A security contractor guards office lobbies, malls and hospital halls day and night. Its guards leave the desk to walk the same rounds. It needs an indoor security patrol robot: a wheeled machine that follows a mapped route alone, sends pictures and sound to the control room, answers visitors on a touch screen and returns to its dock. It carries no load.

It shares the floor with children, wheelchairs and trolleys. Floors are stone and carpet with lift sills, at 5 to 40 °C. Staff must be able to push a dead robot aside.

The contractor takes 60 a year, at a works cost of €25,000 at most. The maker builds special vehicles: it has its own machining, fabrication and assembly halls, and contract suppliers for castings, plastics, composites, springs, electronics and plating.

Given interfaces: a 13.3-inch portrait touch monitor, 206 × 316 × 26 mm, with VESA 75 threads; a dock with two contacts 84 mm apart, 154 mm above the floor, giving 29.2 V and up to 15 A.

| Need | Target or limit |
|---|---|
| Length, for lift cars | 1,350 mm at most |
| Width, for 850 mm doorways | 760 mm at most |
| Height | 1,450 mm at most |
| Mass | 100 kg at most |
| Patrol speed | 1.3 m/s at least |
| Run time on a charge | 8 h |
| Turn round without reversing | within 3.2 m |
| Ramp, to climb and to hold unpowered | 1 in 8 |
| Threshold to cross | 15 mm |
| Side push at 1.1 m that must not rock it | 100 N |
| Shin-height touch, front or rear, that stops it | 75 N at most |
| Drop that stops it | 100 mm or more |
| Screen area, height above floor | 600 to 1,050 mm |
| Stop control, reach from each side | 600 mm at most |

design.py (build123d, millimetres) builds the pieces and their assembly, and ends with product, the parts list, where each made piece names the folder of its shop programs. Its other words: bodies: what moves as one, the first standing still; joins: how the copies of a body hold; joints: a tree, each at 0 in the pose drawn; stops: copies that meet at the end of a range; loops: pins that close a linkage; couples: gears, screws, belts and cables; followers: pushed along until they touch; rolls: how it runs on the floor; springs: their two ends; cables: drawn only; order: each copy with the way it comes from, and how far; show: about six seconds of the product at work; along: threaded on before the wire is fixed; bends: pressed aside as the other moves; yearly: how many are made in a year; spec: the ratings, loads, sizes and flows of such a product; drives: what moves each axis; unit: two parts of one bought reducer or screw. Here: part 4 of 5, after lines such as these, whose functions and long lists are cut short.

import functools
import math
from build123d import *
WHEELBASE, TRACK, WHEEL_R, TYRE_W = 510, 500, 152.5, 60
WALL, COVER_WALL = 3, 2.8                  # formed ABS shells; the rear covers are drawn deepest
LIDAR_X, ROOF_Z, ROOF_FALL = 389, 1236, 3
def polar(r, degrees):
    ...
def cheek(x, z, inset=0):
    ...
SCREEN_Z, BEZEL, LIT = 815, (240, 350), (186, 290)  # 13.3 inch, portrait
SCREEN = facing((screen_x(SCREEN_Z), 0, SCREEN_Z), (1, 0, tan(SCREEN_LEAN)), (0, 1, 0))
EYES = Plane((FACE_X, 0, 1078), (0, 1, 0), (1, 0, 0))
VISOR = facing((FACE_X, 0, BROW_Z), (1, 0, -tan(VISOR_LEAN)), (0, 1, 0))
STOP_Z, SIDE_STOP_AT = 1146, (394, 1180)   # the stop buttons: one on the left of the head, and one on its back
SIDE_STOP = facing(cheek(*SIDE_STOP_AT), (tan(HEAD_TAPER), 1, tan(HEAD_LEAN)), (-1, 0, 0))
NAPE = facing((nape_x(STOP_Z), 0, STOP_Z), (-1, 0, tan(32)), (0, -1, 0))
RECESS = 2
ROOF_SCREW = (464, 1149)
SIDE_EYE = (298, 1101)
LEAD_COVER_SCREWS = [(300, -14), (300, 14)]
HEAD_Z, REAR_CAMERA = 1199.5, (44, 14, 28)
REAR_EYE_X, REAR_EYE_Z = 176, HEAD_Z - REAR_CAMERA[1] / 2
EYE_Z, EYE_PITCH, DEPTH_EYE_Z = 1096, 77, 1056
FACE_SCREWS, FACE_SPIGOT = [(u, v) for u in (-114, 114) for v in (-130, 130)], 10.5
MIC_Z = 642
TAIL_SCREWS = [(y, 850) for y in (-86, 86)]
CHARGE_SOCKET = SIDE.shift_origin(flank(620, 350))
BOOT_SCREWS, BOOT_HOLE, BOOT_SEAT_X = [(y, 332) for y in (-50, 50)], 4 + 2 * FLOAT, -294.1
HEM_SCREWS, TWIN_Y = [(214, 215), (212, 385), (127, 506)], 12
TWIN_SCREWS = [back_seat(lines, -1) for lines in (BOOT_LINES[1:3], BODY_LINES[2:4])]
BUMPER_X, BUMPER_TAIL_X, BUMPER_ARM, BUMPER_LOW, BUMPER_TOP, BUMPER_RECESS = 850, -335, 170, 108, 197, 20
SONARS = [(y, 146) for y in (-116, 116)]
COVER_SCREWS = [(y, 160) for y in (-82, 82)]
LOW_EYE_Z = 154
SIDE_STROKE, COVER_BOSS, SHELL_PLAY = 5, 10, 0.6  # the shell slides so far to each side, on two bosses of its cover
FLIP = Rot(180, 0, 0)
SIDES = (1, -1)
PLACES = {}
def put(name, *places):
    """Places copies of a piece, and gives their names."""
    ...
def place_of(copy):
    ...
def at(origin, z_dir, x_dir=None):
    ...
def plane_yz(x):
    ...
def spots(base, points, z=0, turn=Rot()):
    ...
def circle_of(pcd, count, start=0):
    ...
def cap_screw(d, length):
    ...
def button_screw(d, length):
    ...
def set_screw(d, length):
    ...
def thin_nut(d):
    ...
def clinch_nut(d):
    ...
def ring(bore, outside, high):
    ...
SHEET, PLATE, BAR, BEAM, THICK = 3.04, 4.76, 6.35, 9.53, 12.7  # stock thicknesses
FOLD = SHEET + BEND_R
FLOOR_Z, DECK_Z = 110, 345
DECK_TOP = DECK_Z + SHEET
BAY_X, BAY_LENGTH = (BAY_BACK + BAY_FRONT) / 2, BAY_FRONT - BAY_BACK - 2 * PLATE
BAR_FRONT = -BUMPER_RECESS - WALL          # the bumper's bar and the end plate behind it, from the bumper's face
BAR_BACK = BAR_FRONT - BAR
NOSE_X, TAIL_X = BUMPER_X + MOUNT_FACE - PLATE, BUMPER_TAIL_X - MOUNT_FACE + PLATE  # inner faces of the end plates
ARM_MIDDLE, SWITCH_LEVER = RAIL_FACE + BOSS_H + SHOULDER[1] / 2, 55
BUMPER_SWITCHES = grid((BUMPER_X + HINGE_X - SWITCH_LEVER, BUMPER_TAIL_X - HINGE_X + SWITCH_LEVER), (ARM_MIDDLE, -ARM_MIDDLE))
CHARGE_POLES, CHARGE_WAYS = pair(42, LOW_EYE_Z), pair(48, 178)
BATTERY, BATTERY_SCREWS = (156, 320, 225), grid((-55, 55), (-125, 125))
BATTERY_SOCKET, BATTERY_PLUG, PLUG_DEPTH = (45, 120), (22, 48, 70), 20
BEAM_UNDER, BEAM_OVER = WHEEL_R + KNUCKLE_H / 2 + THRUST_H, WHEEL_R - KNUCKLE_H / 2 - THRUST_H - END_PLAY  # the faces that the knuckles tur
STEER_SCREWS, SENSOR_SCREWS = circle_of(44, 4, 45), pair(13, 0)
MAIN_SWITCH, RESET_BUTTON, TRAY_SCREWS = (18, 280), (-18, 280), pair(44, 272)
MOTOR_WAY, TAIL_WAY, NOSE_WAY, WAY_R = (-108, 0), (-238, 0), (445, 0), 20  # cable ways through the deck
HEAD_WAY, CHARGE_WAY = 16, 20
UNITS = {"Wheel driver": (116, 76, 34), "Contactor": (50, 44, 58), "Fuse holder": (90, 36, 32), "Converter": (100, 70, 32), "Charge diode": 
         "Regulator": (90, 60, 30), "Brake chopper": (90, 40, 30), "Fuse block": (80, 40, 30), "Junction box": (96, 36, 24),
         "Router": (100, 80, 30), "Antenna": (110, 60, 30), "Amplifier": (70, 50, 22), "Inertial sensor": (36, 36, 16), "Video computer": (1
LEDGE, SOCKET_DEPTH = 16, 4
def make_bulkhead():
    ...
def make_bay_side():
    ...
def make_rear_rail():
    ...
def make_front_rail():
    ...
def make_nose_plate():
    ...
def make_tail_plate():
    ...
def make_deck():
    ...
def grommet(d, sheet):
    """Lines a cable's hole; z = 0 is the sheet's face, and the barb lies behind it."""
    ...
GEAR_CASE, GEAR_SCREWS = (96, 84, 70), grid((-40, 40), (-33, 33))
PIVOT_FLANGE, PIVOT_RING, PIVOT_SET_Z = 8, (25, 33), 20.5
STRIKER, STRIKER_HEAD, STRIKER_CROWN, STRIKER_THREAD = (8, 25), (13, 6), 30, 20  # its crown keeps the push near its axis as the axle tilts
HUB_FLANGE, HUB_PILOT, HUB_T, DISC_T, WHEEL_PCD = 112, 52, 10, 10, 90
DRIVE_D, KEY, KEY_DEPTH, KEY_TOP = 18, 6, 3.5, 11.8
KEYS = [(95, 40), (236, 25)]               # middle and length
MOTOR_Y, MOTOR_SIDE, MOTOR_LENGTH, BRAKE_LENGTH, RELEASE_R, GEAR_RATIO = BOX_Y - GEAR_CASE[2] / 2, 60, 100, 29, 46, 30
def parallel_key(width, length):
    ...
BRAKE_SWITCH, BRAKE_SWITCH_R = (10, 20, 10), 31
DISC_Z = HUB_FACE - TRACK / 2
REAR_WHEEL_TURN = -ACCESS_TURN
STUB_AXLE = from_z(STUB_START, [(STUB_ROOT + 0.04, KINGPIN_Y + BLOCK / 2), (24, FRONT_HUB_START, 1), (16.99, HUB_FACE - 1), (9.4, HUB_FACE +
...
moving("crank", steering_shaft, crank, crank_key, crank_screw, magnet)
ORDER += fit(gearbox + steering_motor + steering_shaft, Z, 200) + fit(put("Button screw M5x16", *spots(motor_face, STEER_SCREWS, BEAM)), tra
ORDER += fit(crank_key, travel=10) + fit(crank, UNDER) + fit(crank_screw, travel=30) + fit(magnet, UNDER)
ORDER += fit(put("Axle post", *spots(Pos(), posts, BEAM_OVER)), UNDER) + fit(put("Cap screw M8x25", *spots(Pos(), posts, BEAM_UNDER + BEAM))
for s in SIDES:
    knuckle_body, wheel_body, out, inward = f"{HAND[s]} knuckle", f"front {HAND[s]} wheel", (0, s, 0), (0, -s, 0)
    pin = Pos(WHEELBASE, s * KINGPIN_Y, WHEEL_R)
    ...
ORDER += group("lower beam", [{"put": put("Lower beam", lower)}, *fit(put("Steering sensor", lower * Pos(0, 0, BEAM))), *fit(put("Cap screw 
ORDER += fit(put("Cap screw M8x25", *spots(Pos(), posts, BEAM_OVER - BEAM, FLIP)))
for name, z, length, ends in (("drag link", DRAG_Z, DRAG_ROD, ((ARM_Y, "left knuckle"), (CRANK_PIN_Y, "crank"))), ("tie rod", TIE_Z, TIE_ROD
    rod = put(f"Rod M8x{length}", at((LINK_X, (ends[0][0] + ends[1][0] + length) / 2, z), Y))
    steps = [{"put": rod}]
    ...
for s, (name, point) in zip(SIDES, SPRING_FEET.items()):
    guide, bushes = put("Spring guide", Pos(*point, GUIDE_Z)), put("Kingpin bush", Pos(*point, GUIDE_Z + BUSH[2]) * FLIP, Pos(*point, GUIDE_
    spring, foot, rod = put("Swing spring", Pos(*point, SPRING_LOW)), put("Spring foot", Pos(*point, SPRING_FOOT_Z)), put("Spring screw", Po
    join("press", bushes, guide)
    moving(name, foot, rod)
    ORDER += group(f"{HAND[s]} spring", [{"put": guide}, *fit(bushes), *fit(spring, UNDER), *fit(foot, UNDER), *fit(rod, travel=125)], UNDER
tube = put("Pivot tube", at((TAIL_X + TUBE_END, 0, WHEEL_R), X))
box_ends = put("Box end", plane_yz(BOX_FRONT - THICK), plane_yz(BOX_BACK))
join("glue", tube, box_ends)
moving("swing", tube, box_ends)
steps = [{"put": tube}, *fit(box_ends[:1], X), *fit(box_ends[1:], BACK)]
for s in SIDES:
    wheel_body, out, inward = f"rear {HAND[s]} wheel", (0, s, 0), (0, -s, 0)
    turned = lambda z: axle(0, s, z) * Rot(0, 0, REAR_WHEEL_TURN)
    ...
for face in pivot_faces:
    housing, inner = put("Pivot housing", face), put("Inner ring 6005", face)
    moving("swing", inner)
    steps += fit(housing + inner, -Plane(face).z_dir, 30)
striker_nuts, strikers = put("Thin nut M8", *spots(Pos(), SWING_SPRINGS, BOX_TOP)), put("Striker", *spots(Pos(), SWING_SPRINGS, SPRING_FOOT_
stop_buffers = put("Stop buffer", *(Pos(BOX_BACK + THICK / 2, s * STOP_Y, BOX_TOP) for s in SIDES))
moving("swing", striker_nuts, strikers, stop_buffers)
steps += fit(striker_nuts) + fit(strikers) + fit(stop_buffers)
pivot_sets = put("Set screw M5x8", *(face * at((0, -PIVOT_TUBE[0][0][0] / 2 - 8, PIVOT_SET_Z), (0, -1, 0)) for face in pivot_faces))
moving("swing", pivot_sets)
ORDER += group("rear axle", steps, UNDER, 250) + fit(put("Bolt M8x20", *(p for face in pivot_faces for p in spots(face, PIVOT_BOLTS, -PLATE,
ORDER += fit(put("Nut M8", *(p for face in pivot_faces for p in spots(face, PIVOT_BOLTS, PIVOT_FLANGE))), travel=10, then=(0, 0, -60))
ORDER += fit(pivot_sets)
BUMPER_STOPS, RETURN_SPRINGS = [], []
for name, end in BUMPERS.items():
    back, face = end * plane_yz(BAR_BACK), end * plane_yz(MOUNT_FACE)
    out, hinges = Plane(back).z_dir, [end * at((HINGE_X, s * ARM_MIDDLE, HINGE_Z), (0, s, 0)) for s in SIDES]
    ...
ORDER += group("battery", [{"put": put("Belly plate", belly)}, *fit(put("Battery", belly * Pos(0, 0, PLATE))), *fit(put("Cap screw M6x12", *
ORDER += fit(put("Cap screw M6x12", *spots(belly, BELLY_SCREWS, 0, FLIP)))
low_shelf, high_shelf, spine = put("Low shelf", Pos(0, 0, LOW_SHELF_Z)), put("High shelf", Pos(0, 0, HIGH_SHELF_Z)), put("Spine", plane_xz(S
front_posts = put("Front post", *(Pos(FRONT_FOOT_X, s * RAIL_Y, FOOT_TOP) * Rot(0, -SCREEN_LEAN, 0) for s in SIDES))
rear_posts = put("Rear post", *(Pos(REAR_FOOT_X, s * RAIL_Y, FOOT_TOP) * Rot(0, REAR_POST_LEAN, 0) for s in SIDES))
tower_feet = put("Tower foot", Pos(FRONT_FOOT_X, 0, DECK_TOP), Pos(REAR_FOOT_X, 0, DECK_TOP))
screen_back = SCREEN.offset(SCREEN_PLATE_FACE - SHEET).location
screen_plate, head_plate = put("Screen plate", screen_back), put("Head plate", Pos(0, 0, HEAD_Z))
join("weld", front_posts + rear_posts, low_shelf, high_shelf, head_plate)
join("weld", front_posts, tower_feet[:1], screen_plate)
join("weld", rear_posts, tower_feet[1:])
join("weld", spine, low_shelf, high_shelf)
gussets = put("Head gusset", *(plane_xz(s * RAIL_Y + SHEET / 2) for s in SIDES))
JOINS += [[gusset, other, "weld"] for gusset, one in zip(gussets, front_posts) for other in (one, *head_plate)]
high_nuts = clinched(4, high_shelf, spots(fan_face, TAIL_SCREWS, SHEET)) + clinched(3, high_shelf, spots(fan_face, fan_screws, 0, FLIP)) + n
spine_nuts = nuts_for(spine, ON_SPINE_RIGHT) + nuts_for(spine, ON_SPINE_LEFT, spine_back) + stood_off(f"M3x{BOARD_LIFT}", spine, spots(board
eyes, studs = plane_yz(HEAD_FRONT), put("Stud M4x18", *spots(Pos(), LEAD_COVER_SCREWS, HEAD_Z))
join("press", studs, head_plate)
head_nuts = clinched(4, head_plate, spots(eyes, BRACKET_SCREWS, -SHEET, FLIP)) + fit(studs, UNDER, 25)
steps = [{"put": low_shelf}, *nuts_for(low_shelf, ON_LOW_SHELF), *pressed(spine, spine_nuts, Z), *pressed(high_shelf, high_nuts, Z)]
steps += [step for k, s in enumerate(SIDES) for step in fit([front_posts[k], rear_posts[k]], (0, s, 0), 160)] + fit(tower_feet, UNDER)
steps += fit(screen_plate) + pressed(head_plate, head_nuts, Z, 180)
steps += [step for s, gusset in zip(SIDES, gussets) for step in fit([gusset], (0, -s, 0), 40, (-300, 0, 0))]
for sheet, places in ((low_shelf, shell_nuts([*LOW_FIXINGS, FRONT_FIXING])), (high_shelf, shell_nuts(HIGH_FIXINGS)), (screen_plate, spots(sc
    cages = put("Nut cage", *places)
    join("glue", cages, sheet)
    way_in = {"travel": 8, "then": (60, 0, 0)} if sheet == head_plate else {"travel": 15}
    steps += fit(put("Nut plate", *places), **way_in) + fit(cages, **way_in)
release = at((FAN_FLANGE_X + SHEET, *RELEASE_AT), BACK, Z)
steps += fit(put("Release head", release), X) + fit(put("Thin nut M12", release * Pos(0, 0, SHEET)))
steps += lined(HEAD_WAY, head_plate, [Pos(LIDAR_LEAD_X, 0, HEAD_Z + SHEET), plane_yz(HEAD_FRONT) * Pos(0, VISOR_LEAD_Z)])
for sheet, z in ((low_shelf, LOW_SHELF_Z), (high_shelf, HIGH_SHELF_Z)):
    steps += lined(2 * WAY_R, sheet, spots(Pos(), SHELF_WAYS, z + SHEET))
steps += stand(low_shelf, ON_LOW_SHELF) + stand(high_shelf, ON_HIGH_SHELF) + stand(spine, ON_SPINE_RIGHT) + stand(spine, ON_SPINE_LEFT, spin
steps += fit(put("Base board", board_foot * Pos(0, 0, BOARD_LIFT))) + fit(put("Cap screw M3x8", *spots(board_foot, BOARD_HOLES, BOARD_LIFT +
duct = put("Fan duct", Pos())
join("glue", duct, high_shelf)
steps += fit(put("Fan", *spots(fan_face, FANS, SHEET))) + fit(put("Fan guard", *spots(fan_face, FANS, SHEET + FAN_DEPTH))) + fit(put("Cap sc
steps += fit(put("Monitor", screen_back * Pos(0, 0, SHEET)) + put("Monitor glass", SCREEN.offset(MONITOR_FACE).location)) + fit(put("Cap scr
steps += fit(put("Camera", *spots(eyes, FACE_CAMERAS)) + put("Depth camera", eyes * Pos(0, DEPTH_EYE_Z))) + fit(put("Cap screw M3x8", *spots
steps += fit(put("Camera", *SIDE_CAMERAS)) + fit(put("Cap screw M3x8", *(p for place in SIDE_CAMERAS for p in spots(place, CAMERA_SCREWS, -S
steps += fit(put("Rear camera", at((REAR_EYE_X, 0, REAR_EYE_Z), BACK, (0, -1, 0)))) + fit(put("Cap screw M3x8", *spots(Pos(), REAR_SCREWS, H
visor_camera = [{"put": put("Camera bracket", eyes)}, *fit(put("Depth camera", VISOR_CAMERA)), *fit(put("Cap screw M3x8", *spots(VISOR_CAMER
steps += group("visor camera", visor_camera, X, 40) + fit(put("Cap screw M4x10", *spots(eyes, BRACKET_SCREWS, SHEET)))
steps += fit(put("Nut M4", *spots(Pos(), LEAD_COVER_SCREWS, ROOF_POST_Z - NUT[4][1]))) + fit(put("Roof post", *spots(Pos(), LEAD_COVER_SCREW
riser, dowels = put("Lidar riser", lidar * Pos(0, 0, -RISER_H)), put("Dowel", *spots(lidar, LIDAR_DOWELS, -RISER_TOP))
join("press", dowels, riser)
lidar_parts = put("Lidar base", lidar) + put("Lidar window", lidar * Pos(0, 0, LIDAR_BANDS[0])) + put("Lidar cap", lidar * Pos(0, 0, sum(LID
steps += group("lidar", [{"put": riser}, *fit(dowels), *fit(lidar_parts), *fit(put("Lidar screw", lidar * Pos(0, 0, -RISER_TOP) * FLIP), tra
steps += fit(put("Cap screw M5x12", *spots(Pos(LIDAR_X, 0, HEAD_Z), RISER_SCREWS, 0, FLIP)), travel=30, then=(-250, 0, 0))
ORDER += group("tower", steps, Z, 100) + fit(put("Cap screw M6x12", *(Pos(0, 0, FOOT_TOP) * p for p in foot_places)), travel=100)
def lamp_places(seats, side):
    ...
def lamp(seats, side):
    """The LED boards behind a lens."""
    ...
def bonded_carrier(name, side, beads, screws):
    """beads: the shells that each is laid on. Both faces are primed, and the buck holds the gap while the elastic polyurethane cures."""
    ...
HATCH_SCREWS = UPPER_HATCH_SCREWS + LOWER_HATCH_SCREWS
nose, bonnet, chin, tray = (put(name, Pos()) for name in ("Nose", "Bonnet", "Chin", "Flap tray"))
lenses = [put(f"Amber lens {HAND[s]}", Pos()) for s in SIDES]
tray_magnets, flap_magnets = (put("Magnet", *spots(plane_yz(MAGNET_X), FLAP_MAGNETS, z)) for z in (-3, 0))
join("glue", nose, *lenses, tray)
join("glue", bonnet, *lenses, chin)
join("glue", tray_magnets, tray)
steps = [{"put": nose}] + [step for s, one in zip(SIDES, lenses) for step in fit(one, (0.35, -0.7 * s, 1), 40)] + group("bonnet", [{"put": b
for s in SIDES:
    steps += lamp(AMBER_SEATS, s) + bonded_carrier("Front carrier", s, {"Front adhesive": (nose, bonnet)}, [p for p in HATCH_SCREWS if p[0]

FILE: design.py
steps += fit(put("Charge socket", CHARGE_SOCKET.location)) + fit(put("Panel nut", CHARGE_SOCKET.offset(-WALL).location * FLIP))
ORDER += group("front shells", steps, X, 330)
ORDER += fit(put("Tray washer", *spots(plane_yz(TRAY_X), TRAY_SCREWS, WALL))) + fit(put("Button screw M5x16", *spots(plane_yz(TRAY_X), TRAY_SCREWS, WALL + 2))) + fit(put("Sunk screw M4x10", *(side_at(FRONT_FIXING, CARRIER_FACE, s) for s in SIDES)))
flap = put("Flap", Pos())
join("glue", flap_magnets, flap)
JOINS += [[a, b, "magnet"] for a, b in zip(flap_magnets, tray_magnets)]
ORDER += group("flap", [{"put": flap}, *fit(flap_magnets, BACK)], X, 40)
tail_lap, boot_lap, nape_lap = (put(name, Pos()) for name in ("Tail lap", "Boot lap", "Nape lap"))
halves = []
for s in SIDES:
    out, inward = (0, s, 0), (0, -s, 0)
    side, shoulder, collar, red, rib, cheek_lap, hem_lap = (put(f"{name} {HAND[s]}", Pos()) for name in ("Flank", "Shoulder", "Collar", "Red lens", "Collar rib", "Cheek lap", "Hem lap"))
    strip, inserts = put("Seam strip", on_flank(WALL, STRIP_T, s)), put("Flanged insert", *(side_at(p, WALL + STRIP_T + INSERT[3], s) * FLIP for p in HEM_SCREWS))
    join("glue", inserts, strip)
    join("glue", side, shoulder, strip, hem_lap, red)
    join("glue", shoulder, collar, rib, cheek_lap, nape_lap, red)
    join("glue", collar, rib, cheek_lap, nape_lap)
    steps = [{"put": side}, *fit(shoulder, Z), *fit(collar, Z), *fit(rib + cheek_lap + hem_lap + red, inward), *group(f"{HAND[s]} seam strip", [{"put": strip}, *fit(inserts, travel=10)], inward, 20)]
    steps += lamp(RED_SEATS, s) + bonded_carrier("Side carrier", s, {"Lower adhesive": (side,), "Upper adhesive": (side, shoulder)}, [p for p in HATCH_SCREWS if p[0] < CARRIER_SPLIT])
    halves += group(f"{HAND[s]} shells", steps, out, 100)
ORDER += group("body shells", halves + fit(nape_lap, X), Z, 1250) + fit(put("Sunk screw M4x10", *(side_at(p, CARRIER_FACE, s) for s in SIDES for p in LOW_FIXINGS + HIGH_FIXINGS)))
left_cover, right_cover = (put(f"Rear cover {HAND[s]}", Pos()) for s in SIDES)
inserts = put("Flanged insert", *map(insert_seat, TWIN_SCREWS))
join("glue", left_cover, tail_lap, boot_lap)
JOINS += [[insert, one, "glue"] for insert, one in zip(inserts, tail_lap + boot_lap)]
ORDER += group("left rear cover", [{"put": left_cover}, *fit(tail_lap + boot_lap, X), *fit(inserts)], Y, 340) + fit(right_cover, (0, -1, 0), 340)
ORDER += fit(put("Cover screw", *(side_at(p, WALL - COVER_WALL, s) for s in SIDES for p in HEM_SCREWS), *(seat.offset(COVER_WALL - WALL).location for seat in TWIN_SCREWS)))
ORDER += fit(put("Tray washer", *spots(plane_yz(BOOT_SEAT_X), BOOT_SCREWS, 0, FLIP))) + fit(put("Button screw M4x30", *spots(plane_yz(BOOT_SEAT_X), BOOT_SCREWS, -2, FLIP))) + fit(put("Tail panel", Pos()), BACK)
ORDER += fit(put("Cap screw M4x60", *spots(plane_yz(PANEL_SEAT_X), TAIL_SCREWS, 0, FLIP)), travel=65) + fit(put("Release knob", release * Pos(0, 0, RELEASE_BARREL)), travel=70)

# The face and the roof. The fascia is set to the collar, the roof follows it by the visor's cheeks, and its two posts then set its back.
fascia, visor, recess = put("Fascia", Pos()), put("Visor", Pos()), SCREEN.offset(-RECESS).location
microphone, face_bosses = put("Microphone", SCREEN.location * Pos(0, (MIC_Z - SCREEN_Z) / SCREEN.y_dir.Z, -WALL)), put("Face boss", *spots(screen_back, FACE_SCREWS, SHEET))
bezel, camera_plate = put("Bezel", recess), put("Camera plate", EYES.offset(-RECESS).location)
join("glue", fascia, visor, face_bosses, microphone, bezel, camera_plate)  # bezel and camera plate are on tape, and peel off for service
ORDER += group("face", [{"put": fascia}, *fit(visor, BACK, 350), *fit(face_bosses + microphone, -SCREEN.z_dir)], X, 500)
ORDER += fit(put("Sunk screw M4x40", *spots(recess, FACE_SCREWS)), travel=45) + fit(bezel + camera_plate)
roof, brace, stop_seats = put("Roof", Pos()), put("Stop brace", Pos()), [NAPE.offset(-RECESS).location, SIDE_STOP.location]
join("glue", roof, brace)
steps = [{"put": roof}, *fit(brace, (0.5, 0, -1), 30), *fit(put("Stop switch", *stop_seats) + put("Stop head", *stop_seats), travel=50), *fit(put("Panel nut", *(seat * Pos(0, 0, -WALL) * FLIP for seat in stop_seats)))]
ORDER += group("roof", steps, Z, 230) + fit(put("Button screw M4x30", *(at((ROOF_SCREW[0], s * (cheek(*ROOF_SCREW)[1] + 0.17), ROOF_SCREW[1]), (0, s, 0)) for s in SIDES)))
ORDER += fit(put("Lead cover", Pos())) + fit(put("Button screw M4x20", *spots(Pos(), LEAD_COVER_SCREWS, LEAD_COVER_SEAT)))
battery_plug = put("Battery plug", Pos(BAY_X, 0, FLOOR_Z + BATTERY[2] - PLUG_DEPTH) * Pos(*BATTERY_SOCKET))
join("snap", battery_plug, ["Battery-1"])
ORDER.append({"put": battery_plug, "path": [[0, 0, 75], [125, 0, 0], [0, 200, 0]]})
for s in SIDES:
    ORDER += fit(put("Upper hatch", on_flank(0, CARRIER_FACE, s)) + put("Lower hatch", on_flank(0, CARRIER_FACE, s)), (0, s, 0)) + fit(put("Button screw M3x10", *(side_at(p, 0, s) for p in HATCH_SCREWS)))

# The bumpers' shells: the camera's cover on the front one, the charging electrodes on the rear one.
PRESSED_EDGES = []
for name, end in BUMPERS.items():
    floor = end * plane_yz(-BUMPER_RECESS)
    out, bumper, sonars = Plane(floor).z_dir, put("Bumper", end), put("Sonar", *spots(floor, SONARS))
    join("glue", sonars, bumper)
    ORDER += fit(bumper, out, 180) + fit(sonars)
    if name == "front bumper":
        carried = put("Sensor cover", floor)
        ORDER += fit(carried)
    else:
        stack = [put("Electrode block", floor), put("Electrode", *spots(floor, CHARGE_POLES, ELECTRODE_FLOOR)), put("Sunk screw M4x30", *spots(floor, CHARGE_POLES, ELECTRODE_FLOOR + SHEET))]
        behind = [put("Electrode post", *spots(floor, CHARGE_POLES, -POST_COLLAR)), put("Ring terminal", *spots(floor, CHARGE_POLES, -POST_COLLAR, Rot(0, 180, 0))), put("Lock nut M4", *spots(floor, CHARGE_POLES, -POST_COLLAR - TERMINAL_T, FLIP))]
        carried = sum(stack + behind, [])
        ORDER += group("electrodes", [{"put": stack[0]}, *fit(stack[1]), *fit(stack[2]), *(step for copies in behind for step in fit(copies, -out))], out, 40)
    screws = put("Button screw M4x16", *spots(floor, COVER_SCREWS, COVER_SEAT))
    moving(name, carried, screws)
    moving(f"{name} shell", bumper, sonars)
    BUMPER_STOPS += [{"joint": f"{name} shell", "at": s * SIDE_STROKE, "between": [*bumper, carried[0]]} for s in SIDES]
    PRESSED_EDGES += [[copy, *bumper] for copy in BODIES[name] if copy.startswith("Safety edge")]
    ORDER += fit(screws)

# The wheels.
WHEELS = {f"{end} {HAND[s]} wheel": (x, s, turn) for end, x, turn in (("rear", 0, REAR_WHEEL_TURN), ("front", WHEELBASE, 0)) for s in SIDES}
for name, (x, s, turn) in WHEELS.items():
    place = axle(x, s, TRACK / 2) * Rot(0, 0, turn)
    wheel, tyre, bolts = put("Wheel", place), put("Tyre", place), put("Bolt M8x20", *spots(place, circle_of(WHEEL_PCD, 3, 60), DISC_Z + DISC_T))
    join("overmould", tyre, wheel)
    moving(name, wheel, tyre, bolts)
    ORDER += [{"group": name, "steps": [{"put": wheel}, *fit(tyre, travel=70)]}, {"put": [f"@{name}"], "path": [[0, s * 52, 0], [0, s * 60, -20]]}, *fit(bolts)]


# The pieces.

def made(material, finish, *names, **more):
    return {name: {"folder": name.lower().replace(" ", "_"), "material": material, "finish": finish, **more} for name in names}


def both(*names):
    return [f"{name} {hand}" for name in names for hand in HAND.values()]


def thread(d, start, end, male=False, pitch=None):
    return {"male": male, "d": d, "pitch": pitch or {3: 0.5, 4: 0.7, 5: 0.8, 6: 1, 8: 1.25, 10: 1.5, 12: 1.75}[d], "from": list(start), "to": list(end)}


def tapped(d, points, z0, z1):
    return [thread(d, (u, v, z0), (u, v, z1)) for u, v in points]


def bought(name, material, finish, grams, threads=None, **more):
    return {"bought": name, "material": material, "finish": finish, "grams": grams, **({"threads": threads} if threads else {}), **more}


STANDARDS = {"Cap screw": "ISO4762", "Button screw": "ISO7380", "Sunk screw": "ISO10642", "Set screw": "ISO4026", "Bolt": "ISO4017", "Rod": "ROD", "Nut": "ISO4032", "Thin nut": "ISO4035",
             "Lock nut": "ISO10511", "Washer": "ISO7089", "Clinch nut": "CLINCH", "Standoff": "STANDOFF", "Stud": "STUD", "Inner ring": "BEARING", "Outer ring": "BEARING"}
WHITE, NAVY, BLACK, GREY = "#f0f0ec paint", "#161d45 paint", "#0c0c0e paint", "#2b2b30 paint"
AL_SHEET, AL_BAR, STEEL = "aluminium 5052-H32", "aluminium 6061-T6", "steel C45"
WHEEL_DRIVE = "brushless motor 24 V 200 W with hypoid gearbox 30:1, hollow shaft 18, spring-applied brake with hand release and monitoring switch, and 1000-line encoder"
STEERING_DRIVE, LIDAR, THRUST = "planetary gear motor 56 mm, 24 V, 30 rpm, 10 N m", "16-line lidar 12 V 8 W", "ball thrust bearing 12 x 26 x 9 with caged balls"
ROD_END, PIVOT_UNIT = "maintenance-free rod end, M8 inside thread, bore 8", "self-aligning oval flange ball bearing unit UFL005, shaft 25, bolts 75 apart"
LIMIT_SWITCH = "plunger limit switch M12, 24 V, 2 NC, 8 N, 1 mm to trip, 6 mm overtravel"
TOUCH_SCREEN, STOP_BUTTON = "open-frame touch monitor 13.3 inch 12 V 10 W", "compact emergency stop switch, 22 mm hole, 40 mm mushroom, 24 V, 2 NC"
BARREL = [thread(22, (0, 0, 0), (0, 0, -16), True, 1)]
PIECES = {
    **made("ABS", WHITE, "Roof", "Nose", "Lower hatch", *both("Collar", "Flank")),
    **made("ABS", NAVY, "Fascia", "Bonnet", "Upper hatch", *both("Shoulder")),
    **made("ABS", BLACK, "Bumper", *both("Rear cover")),
    **made("ABS", "#26262b plastic", "Bezel", "Camera plate", "Seam strip"),
    **made("resin", WHITE, "Flap", "Lead cover", "Chin"),
    **made("resin", GREY, "Visor", "Tail panel", "Sensor cover"),
    **made("resin", "#26262b plastic", "Flap tray", "Fan duct", "Tail lap", "Boot lap", "Nape lap", "Nut cage", "Stop brace", "Electrode block", *both("Collar rib", "Cheek lap", "Hem lap")),
    **made("resin", "#ffa516 plastic", *both("Amber lens")),
    **made("resin", "#e0141e plastic", *both("Red lens")),
    **made(AL_SHEET, GREY, "Deck", "Bulkhead", "Bay side", "Rear rail", "Front rail", "Nose plate", "Tail plate", "Upper beam", "Lower beam", "Spring bridge", "Belly plate", "Bumper bar", "Bumper rib", "Bumper arm"),
    **made(AL_SHEET, "aluminium", "Tower foot", "Low shelf", "High shelf", "Spine", "Screen plate", "Head plate", "Head gusset", "Camera bracket", *both("Side carrier", "Front carrier")),
    **made(AL_BAR, "aluminium", "Front post", "Rear post", "Face boss", "Roof post"),
    **made(AL_BAR, "black anodised aluminium", "Box side", "Box end", "Wheel housing", "Axle post", "Spring guide"),
    **made(AL_BAR, GREY, "Hinge boss"),
    **made(AL_BAR, "anodised aluminium", "Front hub", "Rear hub", "Lidar riser"),
    **made(STEEL, "blackened steel", "Pivot tube", "Wheel shaft", "Hub spacer", "Kingpin"),
    **made(STEEL, "zinc steel", "Knuckle", "Crank", "Guide sleeve", "Spring foot"),
    **made("mild steel S235", "zinc steel", "Nut plate"),
    **made(STEEL, "blackened steel", "Stub axle", threads=[thread(12, (0, 0, STUB_AXLE[-2][1]), (0, 0, STUB_AXLE[-1][1]), True)]),
    **made("spring steel", "spring steel", "Swing spring", "Return spring"),
    **made("aluminium A356", BLACK, "Wheel"),
    **made("rubber NR", "black rubber", "Tyre"),
    **made("copper", "nickel", "Electrode"),
    **made("brass C360", "nickel", "Electrode post"),
    **made("FR4", "green", "Base board"),
    **made("FR4", "white", "Lamp board"),

    **{name: {"bought": f"{STANDARDS[name.rsplit(' ', 1)[0]]} {name.split()[-1]}"} for name in PLACES if name.rsplit(" ", 1)[0] in STANDARDS and name[-1].isdigit()},
    **{f"Key {w}x{length}": bought(f"parallel key DIN6885 A {w} x {w} x {length}, steel C45", STEEL, "bright steel", round(w * w * length * 0.0075, 1)) for w, length in [STEER_KEY, *((KEY, key[1]) for key in KEYS)]},
    **{f"Grommet {d}": bought(f"open rubber grommet for a {d} mm hole, {round(t)} mm panel", "rubber EPDM", "black rubber", round(d / 9, 1)) for d, t in ((CHARGE_WAY, PLATE), (HEAD_WAY, SHEET), (2 * WAY_R, SHEET))},
    "Sensor magnet": bought("disc magnet 8 x 3, magnetised across its diameter", "neodymium", "nickel", 1.1),
    "Ring terminal": bought("right-angle crimp ring terminal M4 for 2.5 mm2", "copper", "tin-plated copper", 1.2),
    "Cover screw": {"bought": "ISO7380 M3x8", "finish": "blackened steel"},
    "Flanged insert": bought("flanged knurled brass insert M3, 4.6 x 5.7, flange 7", "brass", "brass", 0.6, tapped(3, [(0, 0)], 0, -INSERT[1])),
    "Charge socket": bought("keyed two-pole panel socket 22 mm, 25 A, with rubber cap", "plastic", "black plastic", 25, BARREL),
    "Junction box": bought("passive sensor junction box 24 V, eight two-channel ports and one trunk", "plastic", "yellow plastic", 80),
    "Magnet": {"bought": "MAGNET 8x3"}, "Dowel": {"bought": "ISO2338 4x12"}, "Tapping screw": {"bought": "TAPPING 2.9x9.5"},
    "Lidar screw": bought("socket cap screw 1/4-20 x 5/8", "steel", "blackened steel", 6, [thread(6.35, (0, 0, 0), (0, 0, -15.9), True, 1.27)]),
    "Hub washer": bought("extra large washer ISO 7094 M6, 6.6 x 22 x 2", "steel", "zinc steel", 5),
    "Shaft end washer": bought("hardened thick washer M6, 6.4 x 22 x 4, 45 HRC", STEEL, "blackened steel", 11),
    "Circlip": bought("shaft circlip DIN 471 20 x 1.2, groove 19 x 1.3", "spring steel", "blackened spring steel", 1.3, flexible=True),
    **{f"{where} adhesive": bought("elastic one-part polyurethane adhesive, 50 Shore A, laid from the cartridge", "polyurethane rubber", "black rubber", grams) for where, grams in (("Front", 7), ("Lower", 2), ("Upper", 11))},
    "Shaft seal": bought("rotary shaft seal 30 x 42 x 7, type A, nbr", "rubber", "black rubber", 11),
    "Kingpin bush": bought("wrapped composite bush 12 x 14 x 12", "mild steel strip with sintered bronze and PTFE lining", "tin-plated steel", 3.7),
    "Thrust washer": bought(THRUST, "bearing steel 100Cr6", "ground steel", 8.4), "Thrust race": bought(THRUST, "bearing steel 100Cr6", "ground steel", 13.6),
    "Rod end": bought(ROD_END, "zinc steel", "zinc steel", 32.7, tapped(8, [(0, 0)], -EYE_REACH, 16 - EYE_REACH)), "Rod end ball": bought(ROD_END, "bearing steel", "chrome", 10.3),
    "Pivot housing": bought(PIVOT_UNIT, "zinc and steel", "zinc", 170), "Inner ring 6005": bought(PIVOT_UNIT, "bearing steel 100Cr6", "ground steel", 60, [thread(5, (0, -PIVOT_RING[1] / 2, PIVOT_SET_Z), (0, -PIVOT_RING[0] / 2, PIVOT_SET_Z))]),
    "Stop buffer": bought("rubber stop buffer 20 x 15 with M6 stud", "rubber", "black rubber", 12, [thread(6, (0, 0, 0), (0, 0, -12), True)]),
    "Gear case": bought(WHEEL_DRIVE, "aluminium", "grey paint", 950, [t for s in SIDES for t in tapped(6, GEAR_SCREWS, s * GEAR_CASE[2] / 2, s * (GEAR_CASE[2] / 2 - 15))]),
    "Gear output": bought(WHEEL_DRIVE, "steel", "steel", 550), "Motor stator": bought(WHEEL_DRIVE, "steel and copper", "black paint", 1000), "Motor rotor": bought(WHEEL_DRIVE, "steel", "steel", 420),
    "Motor brake": bought(WHEEL_DRIVE, "steel", "zinc steel", 350), "Motor encoder": bought(WHEEL_DRIVE, "plastic", "black plastic", 40),
    "Steering gearbox": bought(STEERING_DRIVE, "steel and zinc", "steel", 800, tapped(5, STEER_SCREWS, 0, -10)),
    "Steering motor": bought(STEERING_DRIVE, "zinc steel", "grey zinc steel", 900), "Steering shaft": bought(STEERING_DRIVE, STEEL, "steel", 35),
    "Steering sensor": bought("contactless absolute angle sensor 5 V, 12 bit", "aluminium", "black anodised aluminium", 70, tapped(3, SENSOR_SCREWS, 0, 9)),
    "Battery": bought("lithium iron phosphate battery 25.6 V 60 Ah with protection that wakes on a charger, thermistor and charge gauge on CAN", "steel case", "#30343c paint", 14000, tapped(6, BATTERY_SCREWS, 0, 12)),
    "Wheel driver": bought("brushless servo driver 24 V 30 A with separate 24 V logic supply, CAN, safe torque off and encoder output", "aluminium", "black anodised aluminium", 320),
    "Contactor": bought("contactor 24 V coil, 80 A, with mirror contact", "plastic", "grey plastic", 250),
    "Fuse holder": bought("fuse box with 40 A motor, 20 A charge and 15 A electronics fuses, and a negative bus", "plastic", "black plastic", 110),
    "Converter": bought("DC-DC converter 24 V to 12 V 200 W", "aluminium", "aluminium", 350),
    "Charge diode": bought("twin-input ideal diode module 60 V 30 A, powered from its inputs, with inhibit input and input voltage sense", "aluminium", "aluminium", 60), "Speaker": bought("boxed loudspeaker 4 ohm 10 W", "plastic", "black plastic", 130),
    "Router": bought("mobile and Wi-Fi router with Ethernet switch 12 V 7 W", "aluminium", "grey paint", 280), "Amplifier": bought("USB audio amplifier 12 V 2 x 10 W", "aluminium", "black anodised aluminium", 80),
    "Antenna": bought("low-profile combination antenna for mobile radio and Wi-Fi, 50 ohm, with SMA sockets", "plastic", "black plastic", 120),
    "Inertial sensor": bought("inertial sensor 5 V with CAN", "aluminium", "orange anodised aluminium", 25), "Video computer": bought("video computer 12 V 25 W", "aluminium", "black anodised aluminium", 650),
    "Computer": bought("fanless navigation computer 12 V 45 W", "aluminium", "grey anodised aluminium", 1900), "Safety relay": bought("configurable two-channel safety relay 24 V 5 W, 32 inputs, with speed, ramp and direction monitor for two encoders", "plastic", "yellow plastic", 420),
    "Monitor": bought(TOUCH_SCREEN, "steel", "black paint", 1000, tapped(4, VESA, 0, 9)), "Monitor glass": bought(TOUCH_SCREEN, "glass", "#e8f0e6 plastic", 350),
    "Camera": bought("camera module 5 V 1 W with lens", "aluminium", "black anodised aluminium", 35, tapped(3, CAMERA_SCREWS, 0, 7)),
    "Depth camera": bought("stereo depth camera 5 V 2 W", "aluminium", "#55585e paint", 72, tapped(3, DEPTH_SCREWS, 0, 7)),
    "Rear camera": bought("wide-angle stereo camera 5 V 1 W", "aluminium", "black anodised aluminium", 30, [thread(3, *((s * REAR_SCREW_Y, REAR_CAMERA[1] / 2 - depth, -REAR_SCREW_BACK) for depth in (0, 7))) for s in SIDES]),
    "Microphone": bought("USB microphone module 5 V", "plastic", "black plastic", 8), "Sonar": bought("ultrasonic range sensor 19 mm 3.3 V, analogue output", "plastic", "#4a4a50 plastic", 12),
    "Lidar base": bought(LIDAR, "aluminium", "aluminium", 300, [thread(6.35, (0, 0, 0), (0, 0, 9), pitch=1.27)]), "Lidar window": bought(LIDAR, "polycarbonate", "#0a4f8c plastic", 400), "Lidar cap": bought(LIDAR, "aluminium", "aluminium", 130),
    "Fan": bought("axial fan 40 x 40 x 20, 24 V 2 W", "plastic", "black plastic", 30), "Fan guard": bought("finger guard 40 x 40", "plastic", "black plastic", 4),
    "Stop switch": bought(STOP_BUTTON, "plastic", "black plastic", 35, BARREL), "Stop head": bought(STOP_BUTTON, "plastic", "red plastic", 15),
    "Main switch": bought("key switch 22 mm, 24 V 16 A, key free in both positions", "zinc", "chrome", 60, BARREL), "Panel nut": bought("panel nut M22 x 1", "brass", "nickel", 9, [thread(22, (0, 0, 0), (0, 0, 6), pitch=1)]),
    "Bumper switch": bought(LIMIT_SWITCH, "brass", "nickel", 22, [thread(12, (0, 0, SWITCH_BARREL[1]), (0, 0, SWITCH_BARREL[0]), True)]), "Switch plunger": bought(LIMIT_SWITCH, "stainless steel", "steel", 6),
    "Shoulder screw": bought("shoulder screw 8 x 10, M6, ISO 7379, 12.9", "alloy steel 12.9", "blackened steel", 11.1, [thread(6, (0, 0, 0), (0, 0, -11), True)]),
    "Spring screw": bought("shoulder screw 12 x 100, M10, ISO 7379, 12.9", "alloy steel 12.9", "blackened steel", 114, [thread(10, (0, 0, 0), (0, 0, -16), True)]),
    "Striker": bought("stop screw M8 x 25, 10.9, hexagon head crowned R30 and hardened to 55 HRC", "alloy steel 10.9", "blackened steel", 15, [thread(STRIKER[0], (0, 0, -STRIKER_HEAD[1]), (0, 0, -STRIKER_HEAD[1] - STRIKER[1]), True)]),
    "Hinge bush": bought("wrapped composite bush 8 x 10 x 8", "mild steel strip with sintered bronze and PTFE lining", "tin-plated steel", 1.7),
    "Tray washer": bought("thick washer DIN 7349 M5, 5.3 x 15 x 2", "steel", "zinc steel", 2.4),
    "Floor sensor": bought("photoelectric sensor 24 V with background suppression, set to 185 mm, on while it sees the floor, with test input", "plastic", "black plastic", 12),
    "Safety edge": bought("pressure-sensitive safety edge with steel-cored clip foot, 9 x 14, 95 long, 8k2 end resistor, trips at 25 N and 1 mm", "rubber EPDM", "black rubber", 20),
    "Reset button": bought("push button 22 mm, momentary, 1 NO, 24 V", "plastic", "blue plastic", 25, BARREL),
    "Release head": bought("twin pull cable head, M12 barrel, latched in and out by the knob's lock", "zinc steel", "zinc steel", 60, [thread(12, (0, 0, 0), (0, 0, RELEASE_BARREL), True), *tapped(5, [(0, 0)], RELEASE_BARREL, RELEASE_BARREL - 10)]),
    "Release knob": bought("key-locked pull knob 34 mm on a stem with M5 stud; it pulls only with its key, which is trapped while it is out", "zinc and steel", "yellow paint", 85, [thread(5, (0, 0, 0), (0, 0, -8), True)]),
    "Battery plug": bought("shrouded, keyed and latching battery plug 120 A, two poles and two CAN contacts", "plastic", "red plastic", 90),
    "Regulator": bought("buck-boost DC-DC converter 18-36 V to 24 V 150 W", "aluminium", "aluminium", 250),
    "Brake chopper": bought("brake chopper for a 24 V bus, clamps at 31 V, with 100 W resistor", "aluminium", "aluminium", 180),
    "Fuse block": bought("blade fuse block 12 V, six ways, with negative bus", "plastic", "black plastic", 90),
}


# Supply rails
#   25.6 V  battery, 60 Ah, 100 A protection, 29.2 V on the dock -> plug -> fuse box, whose negative bus takes every return:
#     40 A  contactor -> the power stages of two wheel drivers (30 A each; a motor takes 17 A at peak) -> motors. The chopper on this bus burns what they give back.
#     20 A  charge diode <- electrodes, or the socket in the nose. The diode keeps the battery's voltage off both. It lives on the charger's voltage and conducts unbidden,
#           so a flat or switched-off robot charges; the base board only inhibits it while the robot leaves the dock.
#     15 A  key switch -> converter and regulator
#   24 V    regulator, 6.25 A (5.7 A at most) -> base board (6.3 A fuse) -> steering motor (limited to 3.3 A, 15 N m), lamps and fans (0.5 A fuses),
#           the wheel drivers' logic and through it the encoders (1 A fuse; they stay on through every stop),
#           safety relay -> contactor coil, brakes (0.4 A each), junction boxes -> floor sensors, safety edges, bumper and brake switches
#   12 V    converter, 16 A -> fuse block: navigation computer 7.5 A, video computer 4 A, amplifier 3 A; monitor, lidar and router 2 A each
#   5 V     base board, 0.5 A -> steering sensor, inertial sensor; the computers' USB -> cameras, depth cameras, microphone
#   3.3 V   base board -> sonars
#   Stop    Either stop button, or a wheel that outruns its limit or braking ramp, opens the safety relay. Its own contacts take the current off both brakes, the drivers'
#           safe-torque-off inputs, the contactor and the steering bridge, until the reset button is pressed. The computers stay on.
#           two computers each pulse on a lead of their own that the way is clear and has a floor: the navigation computer by lidar, bumper camera and sonars,
#           the video computer by the face and visor depth cameras. 1 m clear allows 0.3 m/s, 2 m 0.7 m/s and 4 m 1.5 m/s. With 0.3 s of delay, friction 0.3,
#           and someone walking in at 1.6 m/s, these stops need 0.97, 1.74 and 3.7 m. When a field shortens, the relay watches a ramp of 1.3 m/s2 and does not trip.
#   Bump    A bumper switch or a safety edge stops the robot likewise; once it stands, the relay lets it creep away from that bumper, and not toward it.
#   Release With its key, the knob on the tail panel pulls both brakes off, and the robot can be pushed. A switch on each brake tells the relay,
#           which gives no torque until both brakes have shown that they close.
#   CAN     computer - base board - inertial sensor - battery's charge gauge - wheel drivers
#   Radio   computer - router - coaxial leads - antenna on the high shelf
#   Air     comes in through the open underside, and two fans blow it out through the tail panel.

BOARD_PLUGS = {"supply": (-56, -20), "steering": (-56, 5), "battery": (58, 25), "sensor": (-50, -40), "lamps": (-45, 40), "front sonars": (-12, -40), "rear sonars": (8, -40), "bus": (36, -40),
               "safety": (58, -16), "tail lamps": (45, 40), "fans": (58, 12), "computer": (0, 40), "logic": (-32, -40), "dock": (22, 40)}
PLUG_Y, LAMP_PLUG, LANES = 22, 5.7, {}


def way(point, z, rising=1):
    """The next free place in a cable way, and the heading through it."""
    k = LANES[point, z] = LANES.get((point, z), -1) + 1
    u, v = polar(13, 36 * k) if k < 10 else polar(5.5, 72 * k)
    return (point[0] + u, point[1] + v, z + SHEET / 2), (0, 0, rising)


def plug(name, aside=0):
    u, v = BOARD_PLUGS[name]
    return (BOARD_AT[0] - u - aside, PLUG_Y, BOARD_AT[1] + v), (0, -1, 0)


def out_of(copy, socket, u=0, v=0):
    """The stations of a cable that leaves a unit's socket, so far off its middle."""
    name = copy.split("-")[0]
    floor = Plane(place_of(copy if "-" in copy else f"{copy}-1") * socket_places(name)[socket] * Pos(u, v))
    return [(floor.origin + floor.z_dir * lift, floor.z_dir) for lift in (0, UNITS[name][2] / 2 + SOCKET_DEPTH)]


def into(*socket):
    return [(point, -heading) for point, heading in out_of(*socket)[::-1]]


def cable(d, colour, *stations):
    """A station is a point, or a point and a heading, or these and the body that carries them."""
    stations = [s if isinstance(s[0], (tuple, Vector)) else (s,) for s in stations]
    points = [Vector(s[0]) for s in stations]
    headings = [Vector(s[1]) if len(s) > 1 else (points[k + 1] - points[k]).normalized() + (points[k] - points[k - 1]).normalized() for k, s in enumerate(stations)]
    return {"d": d, "finish": f"{colour} rubber", "through": [[s[2] if len(s) > 2 else "frame", short(p), short(h.normalized())] for s, p, h in zip(stations, points, headings)]}


def from_battery(v):
    return (place_of(battery_plug[0]) * Pos(0, v, BATTERY_PLUG[2])).position, Z


REAR_LEFT, REAR_RIGHT, FRONT_LEFT, FRONT_RIGHT = SHELF_WAYS
LOW, HIGH = LOW_SHELF_Z, HIGH_SHELF_Z
DRIVERS, FRONT_BOX, REAR_BOX = {1: "Wheel driver-1", -1: "Wheel driver-2"}, "Junction box-1", "Junction box-2"
SPEAKER_TOP = DECK_TOP + UNITS["Speaker"][2]
SWITCH_END, TERMINAL_END = TRAY_X - 42, BUMPER_TAIL_X + BUMPER_RECESS + POST_COLLAR + TERMINAL_LENGTH
BRAKE_X = -GEAR_CASE[0] / 2 - MOTOR_LENGTH
CABLES = [
    cable(7, "red", from_battery(14), *into("Fuse holder", "plus")),
    cable(7, "black", from_battery(-14), ((345, 85, 445), X), *into("Fuse holder", "minus")),
    cable(3, "grey", from_battery(0), way(REAR_LEFT, LOW), (215, 70, 690), plug("battery")),
    cable(7, "red", *out_of("Fuse holder", "motor"), (300, 45, 440), (40, -40, 465), *into("Contactor", "in")),
    cable(7, "red", *out_of("Contactor", "out", -2), *into(DRIVERS[-1], "plus", 4)),
    cable(7, "black", *out_of("Fuse holder", "drivers"), (320, 30, 455), (40, -20, 455), (-110, -60, 450), *into(DRIVERS[-1], "minus", 4)),
    *(cable(d, colour, *out_of(DRIVERS[-1], pole, -4, 3), ((-185, 0, z), (lean, 1, 0)), *into(DRIVERS[1], pole, -4)) for d, colour, pole, lean, z in ((5, "red", "plus", -0.5, 440), (5, "black", "minus", -0.3, 432), (4, "grey", "bus", 0, 424))),
    cable(3, "red", *out_of("Contactor", "out", 4), *into("Brake chopper", "plus")),
    cable(3, "black", *out_of(DRIVERS[-1], "minus", -4, -3), ((-90, -112, 435), X), *into("Brake chopper", "minus")),
    cable(4, "red", *out_of("Charge diode", "out"), (40, 55, 425), (320, 70, 465), *into("Fuse holder", "charge")),
    cable(3, "grey", *out_of("Charge diode", "control"), (40, 45, 450), way(REAR_LEFT, LOW), (225, 75, 690), plug("dock")),
    cable(5, "red", *out_of("Fuse holder", "key"), way(NOSE_WAY, DECK_Z, -1), (490, 50, 285), (670, 45, 280), ((SWITCH_END, MAIN_SWITCH[0] + 4, MAIN_SWITCH[1]), X)),
    cable(5, "red", ((SWITCH_END, MAIN_SWITCH[0] - 4, MAIN_SWITCH[1]), BACK), (670, 38, 290), (500, 42, 295), way(NOSE_WAY, DECK_Z), ((452, 6, 385), Z), *into("Converter", "plus", 4)),
    cable(5, "black", *out_of("Fuse holder", "return"), *into("Converter", "minus", 4)),
    *(cable(4, colour, *out_of("Converter", pole, -4), ((507, y, 435), X), *into("Regulator", pole)) for colour, pole, y in (("red", "plus", -20), ("black", "minus", 20))),
    cable(5, "black", *out_of("Regulator", "out"), (520, 45, 460), way(FRONT_LEFT, LOW), (425, 65, 660), plug("supply")),
    cable(7, "black", *out_of("Converter", "out"), way(FRONT_RIGHT, LOW), (425, -90, 600), *into("Fuse block", "in")),
    cable(5, "black", *out_of("Fuse block", "computer"), *into("Computer", "supply")),
    cable(4, "black", *out_of("Fuse block", "video"), (430, -90, 700), way(FRONT_RIGHT, HIGH), (420, -48, 890), *into("Video computer", "supply")),
    cable(3, "black", *out_of("Fuse block", "router"), (480, -85, 620), *into("Router", "supply")),
    cable(3, "black", *out_of("Fuse block", "amplifier"), (215, -95, 585), *into("Amplifier", "supply")),
    cable(3, "black", *out_of("Fuse block", "monitor"), (490, -70, 670), (SCREEN.from_local_coords((-35, -90, SCREEN_PLATE_FACE)), SCREEN.z_dir)),
    cable(6, "black", *out_of("Computer", "monitor"), ((400, -100, 630), (1, 0, 0.5)), (510, -40, 685), (SCREEN.from_local_coords((-20, -90, SCREEN_PLATE_FACE)), SCREEN.z_dir)),
    cable(4, "blue", *out_of("Computer", "router"), ((425, -88, 610), X), (530, -10, 615), *into("Router", "net")),
    cable(4, "blue", *out_of("Computer", "video"), ((335, -98, 650), (0.7, 0, 1)), way(FRONT_RIGHT, HIGH), (420, -38, 896), *into("Video computer", "net")),
    cable(3, "grey", *out_of("Computer", "bus"), ((330, -92, 640), (1, 0, 0.7)), (430, -70, 700), ((465, 0, 725), Y), (400, 60, 740), plug("computer")),
    cable(3, "black", *out_of("Computer", "amplifier"), ((195, -88, 598), BACK), *into("Amplifier", "usb")),
    cable(3, "yellow", *out_of("Computer", "field"), ((210, -92, 612), BACK), ((175, 0, 622), Y), ((290, 108, 618), X), *into("Safety relay", "field")),
    cable(5, "black", plug("steering")[:1] + (Y,), (425, 60, 670), way(FRONT_LEFT, LOW, -1), ((WHEELBASE - 17, 0, BEAM_UNDER + BEAM + STEER_GEAR[1] + STEER_CAN[1] + 6), UNDER)),

    cable(3, "grey", ((WHEELBASE + 19, 0, 135), X), (565, 0, 175), (555, 45, 240), (490, 42, 265), way(NOSE_WAY, DECK_Z), way(FRONT_LEFT, LOW), (415, 70, 635), plug("sensor")),
    cable(4, "grey", *out_of(DRIVERS[1], "bus", 4), (-110, 70, 470), (120, 45, 470), way(REAR_LEFT, LOW), (225, 72, 630), plug("bus")),
    cable(3, "grey", *out_of("Inertial sensor", "bus"), (305, 115, 630), plug("bus", 6)),
    cable(5, "yellow", *out_of("Safety relay", "board"), (300, 92, 645), plug("safety")),
    cable(3, "yellow", *out_of("Contactor", "coil"), (20, -35, 475), (140, 30, 480), way(REAR_LEFT, LOW), (218, 88, 590), *into("Safety relay", "coil")),
    cable(3, "yellow", (NAPE.offset(-RECESS - STOP_DEPTH).origin, -NAPE.z_dir), (200, 35, 1040), way(REAR_LEFT, HIGH, -1), (275, 110, 650), *into("Safety relay", "stop")),
    cable(3, "yellow", (SIDE_STOP.offset(-STOP_DEPTH).origin, -SIDE_STOP.z_dir), ((SIDE_STOP_AT[0] - 2, 101, SIDE_STOP_AT[1] - 16), UNDER), (392, 80, 1135), (260, 50, 1000), way(REAR_LEFT, HIGH, -1), (288, 114, 655), *into("Safety relay", "side stop")),
    cable(3, "yellow", *out_of("Video computer", "field"), (415, 55, 880), way(FRONT_LEFT, HIGH, -1), (390, 112, 650), *into("Safety relay", "video field")),
    cable(7, "yellow", *out_of(FRONT_BOX, "trunk"), (570, 75, 465), (470, 50, 470), way(FRONT_LEFT, LOW), (425, 96, 592), *into("Safety relay", "front")),
    cable(7, "yellow", *out_of(REAR_BOX, "trunk"), (60, 62, 430), (170, 50, 465), way(REAR_LEFT, LOW), (245, 112, 592), *into("Safety relay", "rear")),
    cable(4, "black", plug("logic")[:1] + (Y,), (260, 105, 645), way(REAR_LEFT, LOW, -1), (130, 50, 495), (-110, 60, 490), *into(DRIVERS[1], "logic", 3)),
    cable(4, "black", *out_of(DRIVERS[1], "logic", -3), ((-185, 0, 452), (-0.3, -1, 0)), *into(DRIVERS[-1], "logic")),
    *(cable(4, colour, (CHARGE_SOCKET.from_local_coords((u, 0, -CHARGE_SOCKET_DEPTH)), -CHARGE_SOCKET.z_dir), *route)
      for colour, u, route in (("red", -4, [(560, 150, 440), (330, 135, 480), (120, 66, 440), (30, 60, 435), *into("Charge diode", "socket")]), ("black", 4, [(540, 150, 415), *into("Fuse holder", "socket")]))),
    cable(3, "yellow", ((SWITCH_END, *RESET_BUTTON), BACK), (670, -38, 285), (490, -42, 290), way(NOSE_WAY, DECK_Z), way(FRONT_LEFT, LOW), (410, 100, 590), *into("Safety relay", "reset")),
    *(cable(3, colour, ((LIDAR_X - LIDAR_D / 2, y, LIDAR_Z + 9), BACK), ((LIDAR_LEAD_X, y, LIDAR_Z - 5), UNDER), ((LIDAR_LEAD_X, y, HEAD_Z), UNDER), (420, -40 + y, 920), way(FRONT_RIGHT, HIGH, -1), (370, -112, 660), *into(name, "lidar"))
      for colour, y, name in (("blue", 2, "Computer"), ("black", -2, "Fuse block"))),
    cable(3, "black", (place_of(microphone[0]).position - SCREEN.z_dir * 8, -SCREEN.z_dir), (610, -10, 615), ((420, -98, 618), BACK), *into("Computer", "microphone")),
    cable(3, "black", *out_of("Amplifier", "out"), (185, -12, 575), way(REAR_RIGHT, LOW, -1), (300, -75, 455), (610, -60, 430), ((665, -46, SPEAKER_TOP), UNDER)),
    cable(3, "black", ((680, -36, SPEAKER_TOP), Z), ((680, 0, 415), Y), ((680, 36, SPEAKER_TOP), UNDER)),
    *(cable(3, "black", ((HEAD_FRONT, y, z), BACK), ((HEAD_FRONT - 8, y, z), BACK), (420, y * 0.7, z - 60), *into("Video computer", f"camera {k}")) for k, (y, z) in enumerate(FACE_CAMERAS)),
    cable(4, "black", ((HEAD_FRONT, 0, DEPTH_EYE_Z), BACK), ((HEAD_FRONT - 8, 0, DEPTH_EYE_Z), BACK), (425, 14, 990), *into("Video computer", "depth")),
    cable(4, "black", (VISOR_CAMERA.position, -VISOR.z_dir), ((HEAD_FRONT - 8, 0, VISOR_LEAD_Z), BACK), (390, 20, 1090), *into("Video computer", "visor")),
    cable(3, "black", ((REAR_EYE_X + REAR_CAMERA[2], 0, REAR_EYE_Z), X), ((222, 0, REAR_EYE_Z - 22), UNDER), *into("Video computer", "rear")),
    cable(4, "black", ((BUMPER_X + BAR_FRONT, 0, LOW_EYE_Z), BACK, "front bumper"), ((NOSE_X, 0, LOW_EYE_Z + 8), BACK, "front bumper"), (640, -30, 240), (500, -62, 260), way(NOSE_WAY, DECK_Z), way(FRONT_RIGHT, LOW), (440, -88, 580), *into("Computer", "depth")),
    cable(6, "black", *out_of("Router", "antenna"), (500, -55, 710), way(FRONT_RIGHT, HIGH), ((375, -85, 900), (-1, -0.4, 0)), *into("Antenna", "router")),
]
for s in SIDES:
    inward, hand, driver, release_z = (0, -s, 0), HAND[s], DRIVERS[s], WHEEL_R + RELEASE_R
    to_tower = lambda z: [(-60, 25 + s * 25, z), (130, 45 + s * 12, z), way(REAR_LEFT, LOW)]
    CABLES += [
        cable(8, "orange", *out_of(driver, "motor"), (-145, s * 50, 425), ((MOTOR_WAY[0] + 4, s * 9, DECK_Z), UNDER), (-90, s * 40, 275), ((-128, s * MOTOR_Y, WHEEL_R + 37), UNDER, "swing")),
        cable(5, "grey", *out_of(driver, "encoder"), (-212 + s * 22, s * 48, 415), ((TAIL_WAY[0] + 10, s * 7, DECK_Z), UNDER), (-205, s * 30, 230), ((BRAKE_X - BRAKE_LENGTH - 8, s * (MOTOR_Y - 22), WHEEL_R), (0, s, -0.6), "swing")),
        cable(5, "yellow", *out_of(driver, "safety"), *to_tower(460), (235, 104, 588), *into("Safety relay", f"{hand} driver")),
        cable(3, "yellow", ((BRAKE_X - 15, s * (MOTOR_Y - 28), WHEEL_R), (0, -s, 0.6), "swing"), (-135, s * 25, 240), ((MOTOR_WAY[0] - 10, s * 6, DECK_Z), Z), *to_tower(470), (225, 96, 588), *into("Safety relay", f"{hand} brake")),
        cable(5, "black", ((FAN_FLANGE_X + SHEET + RELEASE_BODY, RELEASE_AT[0] + s * 3, RELEASE_AT[1]), X), ((70, 30 + s * 6, HIGH), UNDER), (10, s * 8, 600), (-190, s * 12, 470), ((TAIL_WAY[0], s * 12, DECK_Z), UNDER),
              (-222, s * 55, 235), ((BRAKE_X - BRAKE_LENGTH, s * MOTOR_Y, release_z), X, "swing")),
        cable(1.5, "grey", *(((BRAKE_X - x, s * MOTOR_Y, release_z), X, "swing") for x in (BRAKE_LENGTH - 3, 5.5))),
        cable(4, "red" if s > 0 else "black", ((TERMINAL_END, s * CHARGE_POLES[0][0], LOW_EYE_Z + TERMINAL_OFFSET), X, "rear bumper"), ((TAIL_X - PLATE / 2, s * CHARGE_WAYS[0][0], CHARGE_WAYS[0][1]), (1, s * 0.1, 0.6)), ((TAIL_X + 16, s * 45, 225), Z),
              ((TAIL_WAY[0] - 10, s * 6, DECK_Z), Z), (-235, 20 - s * 20, 440), *(((-120, 30, 455), *into("Charge diode", "in")) if s > 0 else into(DRIVERS[1], "minus", 4))),
        cable(3, "black", ((SIDE_EYE[0], s * (HEAD_HALF + FOLD), SIDE_EYE[1]), inward), (305, s * 65, 1050), *into("Video computer", hand)),
        cable(3, "yellow", ((BUMPER_SWITCHES[0][0], s * ARM_MIDDLE, DECK_Z - SWITCH_BARREL[0]), Z), (690, s * 115, 400), (645, s * 98, 420), *into(FRONT_BOX, f"{hand} switch")),
        cable(3, "yellow", ((BUMPER_SWITCHES[-1][0], s * ARM_MIDDLE, DECK_Z - SWITCH_BARREL[0]), Z), (-100, 45 + s * 55, 480), *into(REAR_BOX, f"{hand} switch")),
        cable(3, "yellow", ((BRAKE_X - BRAKE_LENGTH / 2, s * (MOTOR_Y - BRAKE_SWITCH[1] / 2), WHEEL_R + BRAKE_SWITCH_R), (0, -s, 0.5), "swing"), (-140, s * 35, 250), ((MOTOR_WAY[0] - 5, s * 12, DECK_Z), Z), (-100, 40, 430 + s * 4), *into(REAR_BOX, f"{hand} release")),
        cable(3, "grey", ((BUMPER_X - BUMPER_RECESS - 18, s * SONARS[1][0], SONARS[1][1]), BACK, "front bumper"), (765, s * 128, 180), (735, s * 132, 300), (705, s * 134, 356), (620, s * 112, 440), (515, 40 + s * 20, 490), way(FRONT_LEFT, LOW), (405, 80, 635), plug("front sonars", 3 * s)),
        cable(3, "grey", ((BUMPER_TAIL_X + BUMPER_RECESS + 18, s * SONARS[1][0], SONARS[1][1]), X, "rear bumper"), (-268, s * 136, 175), (-262, s * 134, 350), (-200, s * 114, 460), *to_tower(490), (228, 80, 640), plug("rear sonars", 3 * s)),
    ]
    for (name, end), box, route in zip(BUMPERS.items(), (FRONT_BOX, REAR_BOX), ([(765, 170, 185), (735, 144, 300), (700, 140, 370), (640, 116, 428)], [(-252, 160, 200), (-256, 140, 350), (-196, 120, 460)])):
        ahead = Plane(end).x_dir.X
        on_bumper = lambda x, y, z, heading: ((end.position.X + ahead * x, s * y, z), (ahead * heading[0], s * heading[1], heading[2]), name)
        starts = {"floor": [on_bumper(BAR_BACK - FLOOR_SENSOR[2] / 2, FLOOR_SENSORS[0][0], FLOOR_SENSORS[0][1] + FLOOR_SENSOR[1] / 2, Z), on_bumper(-50, 205, 172, (-0.6, -1, 0))],
                  "edge": [on_bumper(EDGE_X + 40, EDGE_SEATS[0].position.Y, RIB_Z + (PLATE - EDGE_W) / 2, UNDER), on_bumper(-68, 245, 168, (0, -1, 0))]}
        CABLES += [cable(3, "yellow", *start, *((x + 4 * k, s * (y + 3 * k), z) for x, y, z in route), *into(box, f"{hand} {what}")) for k, (what, start) in enumerate(starts.items())]
    for colour, core in (("red", 1), ("black", -1)):
        behind = lambda place, end, sense: ((place * Pos(end * LAMP_PLUGS[0][0] + core, 0, -BOARD_T - LAMP_PLUG)).position, Plane(place).z_dir * sense)
        amber, red = lamp_places(AMBER_SEATS, s), lamp_places(RED_SEATS, s)
        CABLES += [
            cable(1.6, colour, behind(amber[0], -1, -1), (590, s * 130, 445 + core), (520, 45 + s * 25, 470 + core), way(FRONT_LEFT, LOW), (425, 75, 700 + 3 * s + core), plug("lamps", 3 * core)),
            cable(1.6, colour, behind(red[0], -1, -1), (130, 35 + s * 25, 870 + core), way(REAR_LEFT, HIGH, -1), (235, 65, 755 + 3 * s + core), plug("tail lamps", 3 * core)),
            *(cable(1.6, colour, behind(a, 1, -1), behind(b, -1, 1)) for row in (amber, red) for a, b in zip(row, row[1:])),
            cable(1.6, colour, ((FAN_FLANGE_X + SHEET + FAN_DEPTH / 2, s * 40 + 3 * core, FANS[0][1] - 20), (0.6, 0, -1)), ((25, s * 40 + 3 * core, 815), X), (150, 25 + s * 15, 840 + core), way(REAR_LEFT, HIGH, -1), (225, 62, 730 + 3 * s + core), plug("fans", 3 * core)),
        ]


if __name__ == "__main__":
    assembly = Compound(children=[
        *[place * make_deck() for place in PLACES["Deck"]],  # Deck
        *[place * make_bulkhead() for place in PLACES["Bulkhead"]],  # Bulkhead
        *[place * make_bay_side() for place in PLACES["Bay side"]],  # Bay side
        *[place * make_rear_rail() for place in PLACES["Rear rail"]],  # Rear rail
        *[place * make_front_rail() for place in PLACES["Front rail"]],  # Front rail
        *[place * make_nose_plate() for place in PLACES["Nose plate"]],  # Nose plate
        *[place * make_tail_plate() for place in PLACES["Tail plate"]],  # Tail plate
        *[place * make_upper_beam() for place in PLACES["Upper beam"]],  # Upper beam
        *[place * make_hinge_boss() for place in PLACES["Hinge boss"]],  # Hinge boss
        *[place * clinch_nut(6) for place in PLACES["Clinch nut M6"]],  # Clinch nut M6
        *[place * clinch_nut(4) for place in PLACES["Clinch nut M4"]],  # Clinch nut M4
        *[place * clinch_nut(5) for place in PLACES["Clinch nut M5"]],  # Clinch nut M5
        *[place * make_tail_lap() for place in PLACES["Tail lap"]],  # Tail lap
        *[place * make_boot_lap() for place in PLACES["Boot lap"]],  # Boot lap
        *[place * make_nape_lap() for place in PLACES["Nape lap"]],  # Nape lap
        *[place * grommet(CHARGE_WAY, PLATE) for place in PLACES["Grommet 20"]],  # Grommet 20
        *[place * grommet(2 * WAY_R, SHEET) for place in PLACES["Grommet 40"]],  # Grommet 40
        *[place * unit("Wheel driver", fins=9) for place in PLACES["Wheel driver"]],  # Wheel driver
        *[place * unit("Contactor") for place in PLACES["Contactor"]],  # Contactor
        *[place * unit("Charge diode", fins=2) for place in PLACES["Charge diode"]],  # Charge diode
        *[place * unit("Converter", fins=8) for place in PLACES["Converter"]],  # Converter
        *[place * unit("Speaker") for place in PLACES["Speaker"]],  # Speaker
        *[place * unit("Fuse holder") for place in PLACES["Fuse holder"]],  # Fuse holder
        *[place * unit("Regulator", fins=6) for place in PLACES["Regulator"]],  # Regulator
        *[place * unit("Brake chopper", fins=3) for place in PLACES["Brake chopper"]],  # Brake chopper
        *[place * unit("Fuse block") for place in PLACES["Fuse block"]],  # Fuse block
        *[place * unit("Junction box") for place in PLACES["Junction box"]],  # Junction box
        *[place * make_charge_socket() for place in PLACES["Charge socket"]],  # Charge socket
        *[place * cap_screw(4, 8) for place in PLACES["Cap screw M4x8"]],  # Cap screw M4x8
        *[place * make_main_switch() for place in PLACES["Main switch"]],  # Main switch
        *[place * make_reset_button() for place in PLACES["Reset button"]],  # Reset button
        *[place * make_panel_nut() for place in PLACES["Panel nut"]],  # Panel nut
        *[place * make_bumper_switch() for place in PLACES["Bumper switch"]],  # Bumper switch
        *[place * make_switch_plunger() for place in PLACES["Switch plunger"]],  # Switch plunger
        *[place * thin_nut(12) for place in PLACES["Thin nut M12"]],  # Thin nut M12
        *[place * make_steering_gearbox() for place in PLACES["Steering gearbox"]],  # Steering gearbox
        *[place * make_steering_motor() for place in PLACES["Steering motor"]],  # Steering motor
        *[place * make_steering_shaft() for place in PLACES["Steering shaft"]],  # Steering shaft
        *[place * make_crank() for place in PLACES["Crank"]],  # Crank
        *[place * parallel_key(*STEER_KEY) for place in PLACES["Key 4x16"]],  # Key 4x16
        *[place * set_screw(5, 8) for place in PLACES["Set screw M5x8"]],  # Set screw M5x8
        *[place * ring(0, 8, 3) for place in PLACES["Sensor magnet"]],  # Sensor magnet
        *[place * button_screw(5, 16) for place in PLACES["Button screw M5x16"]],  # Button screw M5x16
        *[place * make_axle_post() for place in PLACES["Axle post"]],  # Axle post
        *[place * cap_screw(8, 25) for place in PLACES["Cap screw M8x25"]],  # Cap screw M8x25
